**Product: unpowered wooden toy racing car for youth clubs**

**Who and why**
- Clubs race children's cars down a sloping track, two to six at a time. Many families lack the tools to build one, so clubs want a finished car that passes race inspection.

**Track and race rules (fixed)**
- Car fits a gauge box 177.8 mm long, 69.9 mm wide and 76.2 mm high.
- Each lane has a raised guide strip. The car straddles it with at least 44.5 mm between the wheels and 9.5 mm of clearance underneath.
- Mass: never above 141.7 g.
- The start is 1.2 m above the flat. A pin in mid-lane, standing 25 mm above the track, holds the car by its front until the start.

**Goals**
- Fast: every car within 10 g of the mass limit, whatever its material batch.
- Straight: front and rear axles parallel within 0.5°.
- Free-running: each wheel spins by itself at a finger's flick. Owners use dry graphite powder, not oil.
- Strong: survives a child leaning on the standing car with 150 N, anywhere along its centre line between the axles.
- Looks like an old open-cockpit racer with treaded tyres.
- Shows the owner's name when officials turn the car over.

**Use**
- Dry, indoors, handled by children from about seven.

**Volume and cost**
- 20,000 cars a year.
- Factory cost: aim for $4 or less per car, tooling included.

**Maker**
- A small woodware and plastics shop.
- Its toolroom can't build moulds with moving slides.
- Assemblers are semi-skilled and work with simple hand gauges.

**Design reasoning**

**What 1.2 metres of height can give**

Gravity is the only motor. A 140 g car gains 0.14 × 9.81 × 1.2 = 1.65 J, so its top speed is √(2 × 9.81 × 1.2) = 4.9 m/s before losses. The design therefore has to save energy: mass near the limit, little rubbing at the axles, and axles that don't steer the car into the guide strip.

Racing loads are tiny, about 0.35 N a wheel. The hand sets the strength. Over one axle, 150 N puts 75 N on each of two wheels.

**A narrow body on wide axles**

The wheels must stand at least 44.5 mm apart. One answer is a body about 46 mm wide with the axles set straight into it. Its side profile is about 4,560 mm², so in heavy pine of 0.6 g/cm³ the solid shape would weigh 4,560 × 46 × 0.0006 = 126 g. Wheels and axles would then leave almost nothing for ballast, which I want to place myself.

I make the body 35 mm wide instead and carry the wheels on two separate wooden crossbars, 51 mm long, glued across the belly. The wheelbase is 120 mm. The bars stand only 1 mm below the belly.

The body is 177 mm long, with a cowl, cockpit and headrest for the look. The pin's top reaches about 8.6 mm above the belly line. The belly therefore runs level to the nose and turns up there with only a 6 mm radius, so the pin's upper end meets an upright face 11 mm wide.

**Keeping the axles parallel**

Each bar is 15 mm wide in a 15.1 mm seat. Over the 34.6 mm length of the seat floor, 0.1 mm of play allows 0.17° of yaw, or 0.33° between two bars turned opposite ways. Both seats are cut in one clamping. A 1 mm deep housing in the back of each bar fits over the body's sides and centres it within about 0.1 mm, so the assembler needs no jig.

**Axles that hold while they are being set**

A through rod would need a cap at each end. A flat-head wire nail brings its own stop and costs very little, so each wheel gets one, 2.5 mm in diameter and 30 mm long.

Drilling 22 mm into the end grain of a thin strip invites the drill to wander. I cut open grooves along the bar's exposed face instead. Each is 3 mm deep and 2.4 mm wide, 0.1 mm under the nail, so it grips as soon as the nail is pressed in. The assembler sets the end play with a 0.8 mm feeler between hub and bar and takes it out at once. Epoxy filler then locks the nail. When the car stands on its wheels, the load presses the nail towards the groove floor at the bar's end.

**Tall wheels, thin bearings**

Friction acts at the nail's 1.25 mm radius and the track drives the wheel at 17.25 mm, so bearing drag is cut nearly fourteenfold. A 25 mm wheel would still clear the strip but would cut it only tenfold. I choose 34.5 mm, which turns at up to 4.85 / (π × 0.0345) = 45 turns a second.

The bore is 2.75 mm, which leaves 0.25 mm of play for graphite. Small hub faces, 5 mm across, rub on the nail head and the bar end.

**Eighty thousand wheels**

Turned wooden wheels would need a lathe cycle each and separate tread cutting. At this number and cost aim, I mould them in black polystyrene. The tool has two cavities and parts at the tread crown. The dish, the hollow outer face and the tread grooves all open along the axis, so no slides are needed. At an estimated 24 s a shot, 40,000 shots take about 270 press hours a year.

Children will spin these wheels with a finger, and square-sided tread grooves would leave 90° edges for it to catch. I make the grooves shallow vees instead, up to 1.2 mm wide and 0.36 mm deep. Their flanks meet the tread at about 145°, and where they run out at the wheel's sides no edge is sharper than 115°.

**Ballast for wood that varies**

The body holds about 135 cm³ of pine. Between 0.40 and 0.60 g/cm³, that is a spread of 27 g from one blank to the next, so a fixed weight would leave some cars slow and others illegal. I use stock 3/8 in steel washers of the wide series, 25.4 mm across, added on the scale. Each weighs 6.8 g and displaces about 1 g of putty, so the steps are just under 6 g.

Weight towards the tail starts higher on the slope. Behind the rear bar there is only 21 mm of body, too short for a 25.4 mm washer. The two 27 mm pockets therefore sit ahead of it, 25 and 55 mm from the rear axle. They are 11 and 10 mm deep and hold five and four washers at most. Wood of middle weight takes six. A bed of epoxy putty takes up most of the remaining depth and holds the washers in.

**Wood that suits the router**

The body starts as a planed pine blank with its grain lengthwise. It is routed from the top, then from the belly, and painted. The seats and pockets must be masked first: glue needs bare wood, and paint would use up the bars' 0.1 mm of play. Nothing is undercut from either side. The seats run right across, so the cutter passes out at both ends.

The crossbars are planed pine strip, sawn to length, housed on the back, then grooved and notched from the face. Their grain runs along the bar, where the bending is.

Nails, washers, filler, putty and 3/8 in embossing tape are bought. The tape carries the owner's name on the flat belly behind the front bar.

**Built on its back**

1. Lay the painted body belly up and glue in both bars, grooves upward.
2. Dust the bores and hub faces with graphite. Pass a nail through each wheel from its hollow side and press it along the groove to the feeler.
3. Roll the car, correct any drift, then spread filler over the nails, clear of the wheels.
4. Emboss the name tape and stick it on.
5. Weigh the car with its putty and washers, then press the putty into the pockets and the washers into the putty.

**Check against the brief**

- **Gauge box: met.** 177 mm long, 68.2 mm wide over the nail heads (under 69 mm with the wheels rocked outwards) and 48.5 mm high. Length has only 0.8 mm to spare, so paint at the ends must stay thin.
- **Between the wheels: met.** 51.2 mm with both pushed inwards, and about 50 mm if they also tilt in their bores.
- **Clearance: met.** 15.1 mm under the filler on the bars, with bore play taken up.
- **Mass: met on the factory scale, not shown afterwards.** About 140 g with six washers; the washer steps keep other wood within 10 g of the limit. But the car holds some 70 g of pine, and 2.5 points more moisture would add the 1.7 g that is left. Before release, the weight to fill to must be set lower, from the range of moisture expected in the clubs' rooms.
- **Parallel axles: to be tested by rolling.** Seat play accounts for 0.33° of the 0.5°.
- **Starting pin: to be tested.** Less than 3 mm of the pin's height bears on the upright part of the nose.
- **Free spin: to be tested.** It depends on the graphite; a dry car may stop short of the finish.
- **Hand load: to be tested.** The body sees about 7 MPa at the rear pocket. A bar sees 75 × (30.1 − 8.7) / 40 = 40 MPa at its notch if the body's push is spread evenly over the seat, against roughly 60 MPa for clear pine. The nail sees 75 × 4.6 / 1.53 = 225 MPa at the bar's end and more a few millimetres inside, where the wood gives.
- **Look and name: met.** Cowl, cockpit, headrest and treaded tyres; the tape on the belly shows the name, which must be embossed before the tape is stuck on.
- **Cost: not costed.** Stock nails and washers, plain pine and a two-cavity mould serve it.
- **Maker's limits: met.** The mould has no slides, and a feeler and a scale do the setting.

I accept two weak spots. The gate sits on the tread crown and must be clipped flush. The wheel is thicker at rim and hub than in its web, so slight sinks may show.

design.py (build123d, millimetres) builds the pieces and their assembly, and ends with product, the parts list, where each made piece names the folder of its shop programs. Its other words: bodies: what moves as one, the first standing still; joins: how the copies of a body hold; joints: a tree, each at 0 in the pose drawn; order: each copy with the way it comes from, and how far; show: about six seconds of the product at work; in_place: wound, tied or threaded where it sits; carries: the load of its use; yearly: how many are made in a year; spec: the ratings, loads, sizes and flows of such a product.

FILE: design.py
"""Wooden gravity racer. It lies on its back, wheels up, with its nose toward -x."""
from build123d import *


# Body, drawn upright: belly at z = 0, x = 0 midway between the axles
NOSE, TAIL, WIDTH = -88, 89, 35
NOSE_R, TAIL_R, BELLY_R = 12, 8, 6  # the belly runs flat to the nose, so that a short starting pin holds it
HEIGHT, COCKPIT_FLOOR, TOP_R = 32, 18, 7
TOP = [(NOSE, 18), (-24, HEIGHT), (4, HEIGHT), (10, COCKPIT_FLOOR), (40, COCKPIT_FLOOR),
       (48, HEIGHT), (66, HEIGHT), (TAIL, 20)]  # hood, cowl, cockpit, headrest and tail
TOP_BLENDS = [100, 10, 10, 10, 10, 20]
WHEELBASE = 120
AXLES = [-WHEELBASE / 2, WHEELBASE / 2]
POCKET_D = 27
POCKETS = [(5, 10), (35, 11)]  # place and depth, with room for more washers under a light body

# Crossbar: snug in its seat, which squares it, and housed over the body, which centres it
BAR_L, BAR_W, BAR_T = 51, 15, 6.5
HOUSING_L, HOUSING_DEPTH = WIDTH + 0.2, 1
SEAT_W, SEAT_DEPTH = BAR_W + 0.1, 4.5
NOTCH_R, NOTCH_DEPTH = 3, 1.5

# Axle nail, 2.5 x 30, pressed into a tight, round-bottomed groove that ends at its point
NAIL_D = 2.5
NAIL_L, POINT_L, HEAD_D, HEAD_T = 30, 3, 6, 0.8
GROOVE_W, GROOVE_DEPTH, GROOVE_R = NAIL_D - 0.1, 3, 1
END_PLAY = 0.8  # checked with a feeler at the hub as the nail goes home

# Filler, spread over the nails and through the notch; it stops short of the wheels
SMEAR_L, SMEAR_W, SMEAR_T = 42, 11, 0.3

# Wheel; (radius, distance from the mid-plane toward the crossbar). Bore and hub faces run on graphite powder
WHEEL_D, WHEEL_W = 34.5, 7.4
BAND = (16.9, 1.1)  # edge of the smooth centre band
SHOULDER, SHOULDER_R = (14.4, WHEEL_W / 2), 6
DISH = [(12, 3.1), (11.7, 2.3), (9.8, 2), (9.5, 1.2), (5.2, 1.2), (4.6, 2.2)]
DISH_R = 0.6
HOLLOW = [(13.5, 1), (9.5, -1.2), (5, -1.2), (2.7, 0)]  # the outer face is cored out behind tyre, dish and hub
HOLLOW_R, LIP = 1, 0.7
HUB_D, HUB_L, BORE_D = 5, 7, NAIL_D + 0.25
HUB_RISE = WHEEL_W / 2 + 0.1  # the inner hub face stands proud of the tyre
TREADS, TREAD_W, TREAD_H = 44, 1.7, 0.5  # shallow vees, whose edges are blunt to a finger
TREAD_ROOT = [(WHEEL_D / 2, 0.85), (14, WHEEL_W / 2 + 0.1)]  # the vee's root dips into the shoulder between these points

# Ballast: ASME B18.21.1 3/8 in wide flat washers, pressed into soft putty, which rises round and through them.
# It goes in last, on the scale: the pockets take up to nine washers in all, and the bed takes up the rest of their depth
WASHER_D, WASHER_BORE, WASHER_T = 25.4, 11.1, 2.1
STACK, BED = 3, 3.5  # for pine of middle weight
PUTTY_H = BED + STACK * WASHER_T - 0.6
WELL_D, FUNNEL_H = 6, 3

# Name tape, 3/8 in
TAPE_X, TAPE_L, TAPE_W, TAPE_T = -31, 42, 9.5, 0.3

# Places in the car as it lies. It fits the 177.8 x 69.9 race gauge, and leaves more than 44.5 x 9.5 for the guide strip
BAR_Z = HEIGHT - SEAT_DEPTH - HOUSING_DEPTH
AXLE_RISE = BAR_T - GROOVE_DEPTH + NAIL_D / 2
AXLE_Z = BAR_Z + AXLE_RISE
WHEEL_Y = BAR_L / 2 + END_PLAY / 2 + HUB_RISE
HEAD_Y = BAR_L / 2 + END_PLAY + HUB_L
POINT_Y = HEAD_Y - NAIL_L
CORNERS = [(x, side) for x in AXLES for side in (-1, 1)]
ON_BASE = (Align.CENTER, Align.CENTER, Align.MIN)


def make_body():
    with BuildPart() as body:
        with BuildSketch(Plane.XZ):
            with BuildLine():
                FilletPolyline(TOP, radius=TOP_BLENDS)
                Polyline(TOP[0], (NOSE, 0), (TAIL, 0), TOP[-1])
            make_face()
        extrude(amount=WIDTH / 2, both=True)
        fillet(body.edges().filter_by(Axis.Z).group_by(Axis.X)[0], NOSE_R)
        fillet(body.edges().filter_by(Axis.Z).group_by(Axis.X)[-1], TAIL_R)
        flanks = body.faces().filter_by(lambda f: abs(f.normal_at().Z) < 0.01)
        fillet(flanks.edges().filter_by(lambda e: e.bounding_box().min.Z > BELLY_R), TOP_R)
        fillet(body.faces().sort_by(Axis.Z)[0].edges(), BELLY_R)
        with Locations(*[(x, 0) for x in AXLES]):
            Box(SEAT_W, WIDTH, SEAT_DEPTH, align=ON_BASE, mode=Mode.SUBTRACT)
        for x, depth in POCKETS:
            with Locations((x, 0)):
                Cylinder(POCKET_D / 2, depth, align=ON_BASE, mode=Mode.SUBTRACT)
    return body.part


def groove_room():
    """The room that the cutter leaves for one nail."""
    with BuildPart() as groove:
        with Locations((0, POINT_Y, BAR_T - GROOVE_DEPTH)):
            Box(GROOVE_W, NAIL_L, BAR_T, align=(Align.CENTER, Align.MIN, Align.MIN))
        fillet(groove.edges(), GROOVE_R)
    return groove.part


def make_crossbar():
    with BuildPart() as bar:
        Box(BAR_W, BAR_L, BAR_T, align=ON_BASE)
        Box(BAR_W, HOUSING_L, HOUSING_DEPTH, align=ON_BASE, mode=Mode.SUBTRACT)
        with PolarLocations(0, 2):
            add(groove_room(), mode=Mode.SUBTRACT)
        with Locations((0, 0, BAR_T - NOTCH_DEPTH + NOTCH_R)):
            Cylinder(NOTCH_R, BAR_W, rotation=(0, 90, 0), mode=Mode.SUBTRACT)
    return bar.part


def make_wheel():
    """Parted at the crown; the dish (+z), the hollow and the tread grooves open along the axis."""
    start, end = [Vector(r, 0, z) for r, z in TREAD_ROOT]
    with BuildPart() as tread:
        with BuildSketch(Plane(origin=start, x_dir=(0, -1, 0), z_dir=end - start)):
            Polygon((0, 0), (TREAD_W / 2, TREAD_H), (-TREAD_W / 2, TREAD_H), align=None)
        extrude(amount=(end - start).length)
        mirror(about=Plane.XY)
    with BuildPart() as wheel:
        with BuildSketch(Plane.XZ):
            with BuildLine():
                Line((WHEEL_D / 2, 0), BAND)
                RadiusArc(BAND, SHOULDER, -SHOULDER_R)
                mirror(about=Plane.XZ)
                dish = FilletPolyline(SHOULDER, *DISH, (HUB_D / 2, HUB_RISE), radius=DISH_R)
                hollow = FilletPolyline((SHOULDER[0] - LIP, -WHEEL_W / 2), *HOLLOW, (HUB_D / 2, HUB_RISE - HUB_L), radius=HOLLOW_R)
                Line((SHOULDER[0], -WHEEL_W / 2), hollow @ 0)
                Polyline(dish @ 1, (BORE_D / 2, HUB_RISE), (BORE_D / 2, HUB_RISE - HUB_L), hollow @ 1)
            make_face()
        revolve(axis=Axis.Z)
        with PolarLocations(0, TREADS, 180 / TREADS):
            add(tread.part, mode=Mode.SUBTRACT)
    return wheel.part


def make_nail():
    """The head bears on z = 0."""
    with BuildPart() as nail:
        with BuildSketch(Plane.XZ):
            Polygon((0, -NAIL_L), (NAIL_D / 2, POINT_L - NAIL_L), (NAIL_D / 2, 0), (HEAD_D / 2, 0),
                    (HEAD_D / 2, HEAD_T), (0, HEAD_T), align=None)
        revolve(axis=Axis.Z)
        fillet(nail.edges().sort_by(Axis.Z)[-1], HEAD_T / 2)
    return nail.part


def make_washer():
    with BuildPart() as washer:
        Cylinder(WASHER_D / 2, WASHER_T, align=ON_BASE)
        Hole(WASHER_BORE / 2)
        fillet(washer.faces().sort_by(Axis.Z)[-1].outer_wire().edges(), WASHER_T / 4)
    return washer.part


def make_putty():
    """A bed under the washers, a ring round them and a lining in their bores."""
    with BuildPart() as putty:
        with BuildSketch(Plane.XZ):
            with BuildLine():
                well = FilletPolyline((WELL_D / 2, 0), (WELL_D / 2, PUTTY_H - FUNNEL_H), (WASHER_BORE / 2, PUTTY_H), radius=FUNNEL_H)
                Polyline(well @ 1, (WASHER_BORE / 2, BED), (WASHER_D / 2, BED), (WASHER_D / 2, PUTTY_H),
                         (POCKET_D / 2, PUTTY_H), (POCKET_D / 2, 0), well @ 0)
            make_face()
        revolve(axis=Axis.Z)
    return putty.part


def make_filler():
    with BuildPart() as filler:
        with BuildSketch(Plane.XY.offset(BAR_T)):
            SlotOverall(SMEAR_L, SMEAR_W, rotation=90)
            Rectangle(BAR_W, 2 * NOTCH_R)
        extrude(amount=SMEAR_T)
        with Locations((0, 0, BAR_T)):
            Box(BAR_W, 2 * NOTCH_R, NOTCH_DEPTH, align=(Align.CENTER, Align.CENTER, Align.MAX))
        with Locations((0, 0, AXLE_RISE)):
            Box(GROOVE_W, SMEAR_L - GROOVE_W / 2, BAR_T - AXLE_RISE, align=ON_BASE)
        with Locations((0, 0, BAR_T - NOTCH_DEPTH + NOTCH_R)):
            Cylinder(NOTCH_R - SMEAR_T, BAR_W, rotation=(0, 90, 0), mode=Mode.SUBTRACT)
        add(make_crossbar(), mode=Mode.SUBTRACT)
        with Locations(*[Location((0, s * HEAD_Y, AXLE_RISE), (-90 * s, 0, 0)) for s in (-1, 1)]):
            add(make_nail(), mode=Mode.SUBTRACT)
    return filler.part


def make_tape():
    with BuildPart() as tape:
        Box(TAPE_L, TAPE_W, TAPE_T, align=ON_BASE)
    return tape.part


if __name__ == "__main__":
    crossbar, wheel, nail, washer = make_crossbar(), make_wheel(), make_nail(), make_washer()
    putty, filler = make_putty(), make_filler()
    assembly = Compound(children=[
        Location((0, 0, HEIGHT), (180, 0, 0)) * make_body(),  # Body-1
        *[Location((x, 0, BAR_Z)) * crossbar for x in AXLES],  # Crossbar
        *[Location((x, s * WHEEL_Y, AXLE_Z), (90 * s, 0, 0)) * wheel for x, s in CORNERS],  # Wheel
        *[Location((x, s * HEAD_Y, AXLE_Z), (-90 * s, 0, 0)) * nail for x, s in CORNERS],  # Axle nail
        *[Location((x, 0, BAR_Z)) * filler for x in AXLES],  # Nail filler
        *[Location((x, 0, HEIGHT - d + BED + k * WASHER_T)) * washer for x, d in POCKETS for k in range(STACK)],  # Ballast washer
        *[Location((x, 0, HEIGHT - d)) * putty for x, d in POCKETS],  # Ballast putty
        Location((TAPE_X, 0, HEIGHT)) * make_tape(),  # Name tape-1
    ])

UP = [0, 0, 1]
WHEELS = ["front right", "front left", "rear right", "rear left"]
STACKS = [[f"Ballast washer-{n * STACK + k + 1}" for k in range(STACK)] for n in range(len(POCKETS))]
product = {
    "name": "Wooden gravity racer",
    "yearly": 20000,
    "pieces": {
        "Body": {"folder": "body", "material": "pine", "finish": "#780f1b paint"},
        "Crossbar": {"folder": "crossbar", "material": "pine", "finish": "#b98d55 pine"},
        "Wheel": {"folder": "wheel", "material": "PS", "finish": "black plastic"},
        "Name tape": {"bought": "3/8 in self-adhesive embossing tape, cut from the roll", "material": "PVC", "finish": "#8a0c20 plastic"},
        "Axle nail": {"bought": f"flat-head wire nail {NAIL_D} x {NAIL_L}, tumbled and zinc plated", "material": "steel", "finish": "zinc steel"},
        "Ballast washer": {"bought": "ASME B18.21.1 3/8 in wide flat washer", "material": "steel", "finish": "#62645f metal"},  # dull zinc plate
        "Nail filler": {"bought": "epoxy resin filler", "material": "resin", "finish": "#9c8c58 plastic"},
        "Ballast putty": {"bought": "epoxy resin putty", "material": "resin", "finish": "#c9bd86 plastic"},
    },
    "bodies": {"car": ["Body-1"], **{name: [f"Wheel-{n}"] for n, name in enumerate(WHEELS, 1)}},
    "joins": [
        *[[f"Crossbar-{n}", "Body-1", "glue"] for n in (1, 2)],
        *[[f"Axle nail-{n}", f"Crossbar-{(n + 1) // 2}", "glue"] for n in (1, 2, 3, 4)],  # the groove's flanks grip, and the epoxy locks
        *[[f"Nail filler-{n}", f"Crossbar-{n}", "glue"] for n in (1, 2)],
        *[[f"Nail filler-{(n + 1) // 2}", f"Axle nail-{n}", "glue"] for n in (1, 2, 3, 4)],
        *[[f"Ballast putty-{n}", "Body-1", "glue"] for n in (1, 2)],
        *[[f"Ballast putty-{n}", name, "glue"] for n, stack in enumerate(STACKS, 1) for name in stack],
        ["Name tape-1", "Body-1", "glue"],  # its own adhesive backing
    ],
    "joints": [{"name": name, "type": "hinge", "on": "car", "moves": name, "at": [x, s * WHEEL_Y, AXLE_Z], "axis": [0, 1, 0],
                "lubricant": "graphite powder"} for name, (x, s) in zip(WHEELS, CORNERS)],
    "order": [
        {"put": ["Body-1"]},
        {"put": ["Crossbar-1", "Crossbar-2"], "from": UP, "travel": 15},
        # Graphite goes on each bore and both hub faces before the nail is passed through
        *[step for n, (name, (x, s)) in enumerate(zip(WHEELS, CORNERS), 1) for step in (
            {"group": name, "steps": [{"put": [f"Wheel-{n}"]}, {"put": [f"Axle nail-{n}"], "from": [0, s, 0], "travel": 35}]},
            {"put": [f"@{name}"], "from": [0, s, 0], "travel": 30})],
        {"put": ["Nail filler-1", "Nail filler-2"], "in_place": "poured"},  # spread with a knife
        {"put": ["Name tape-1"], "from": UP, "travel": 10},
        # The finished car is weighed, and putty and washers make it up to just under the 141.7 g limit
        {"put": ["Ballast putty-1", "Ballast putty-2"], "in_place": "poured"},  # pressed in soft
        *[{"put": list(layer), "from": UP, "travel": 15} for layer in zip(*STACKS)],
    ],
    "show": [
        {"move": {name: 360 for name in WHEELS[:2]}, "seconds": 1.5},
        {"move": {name: 360 for name in WHEELS[2:]}, "seconds": 1.5},
        {"move": {name: 1440 for name in WHEELS}, "seconds": 3, "steady": True},
    ],
    "carries": [{"on": [f"Axle nail-{n}" for n in (1, 2, 3, 4)], "newtons": 150}],
    "spec": {"size": [TAIL - NOSE, 2 * (HEAD_Y + HEAD_T), AXLE_Z + WHEEL_D / 2], "grams": 140},  # with paint and glue
}
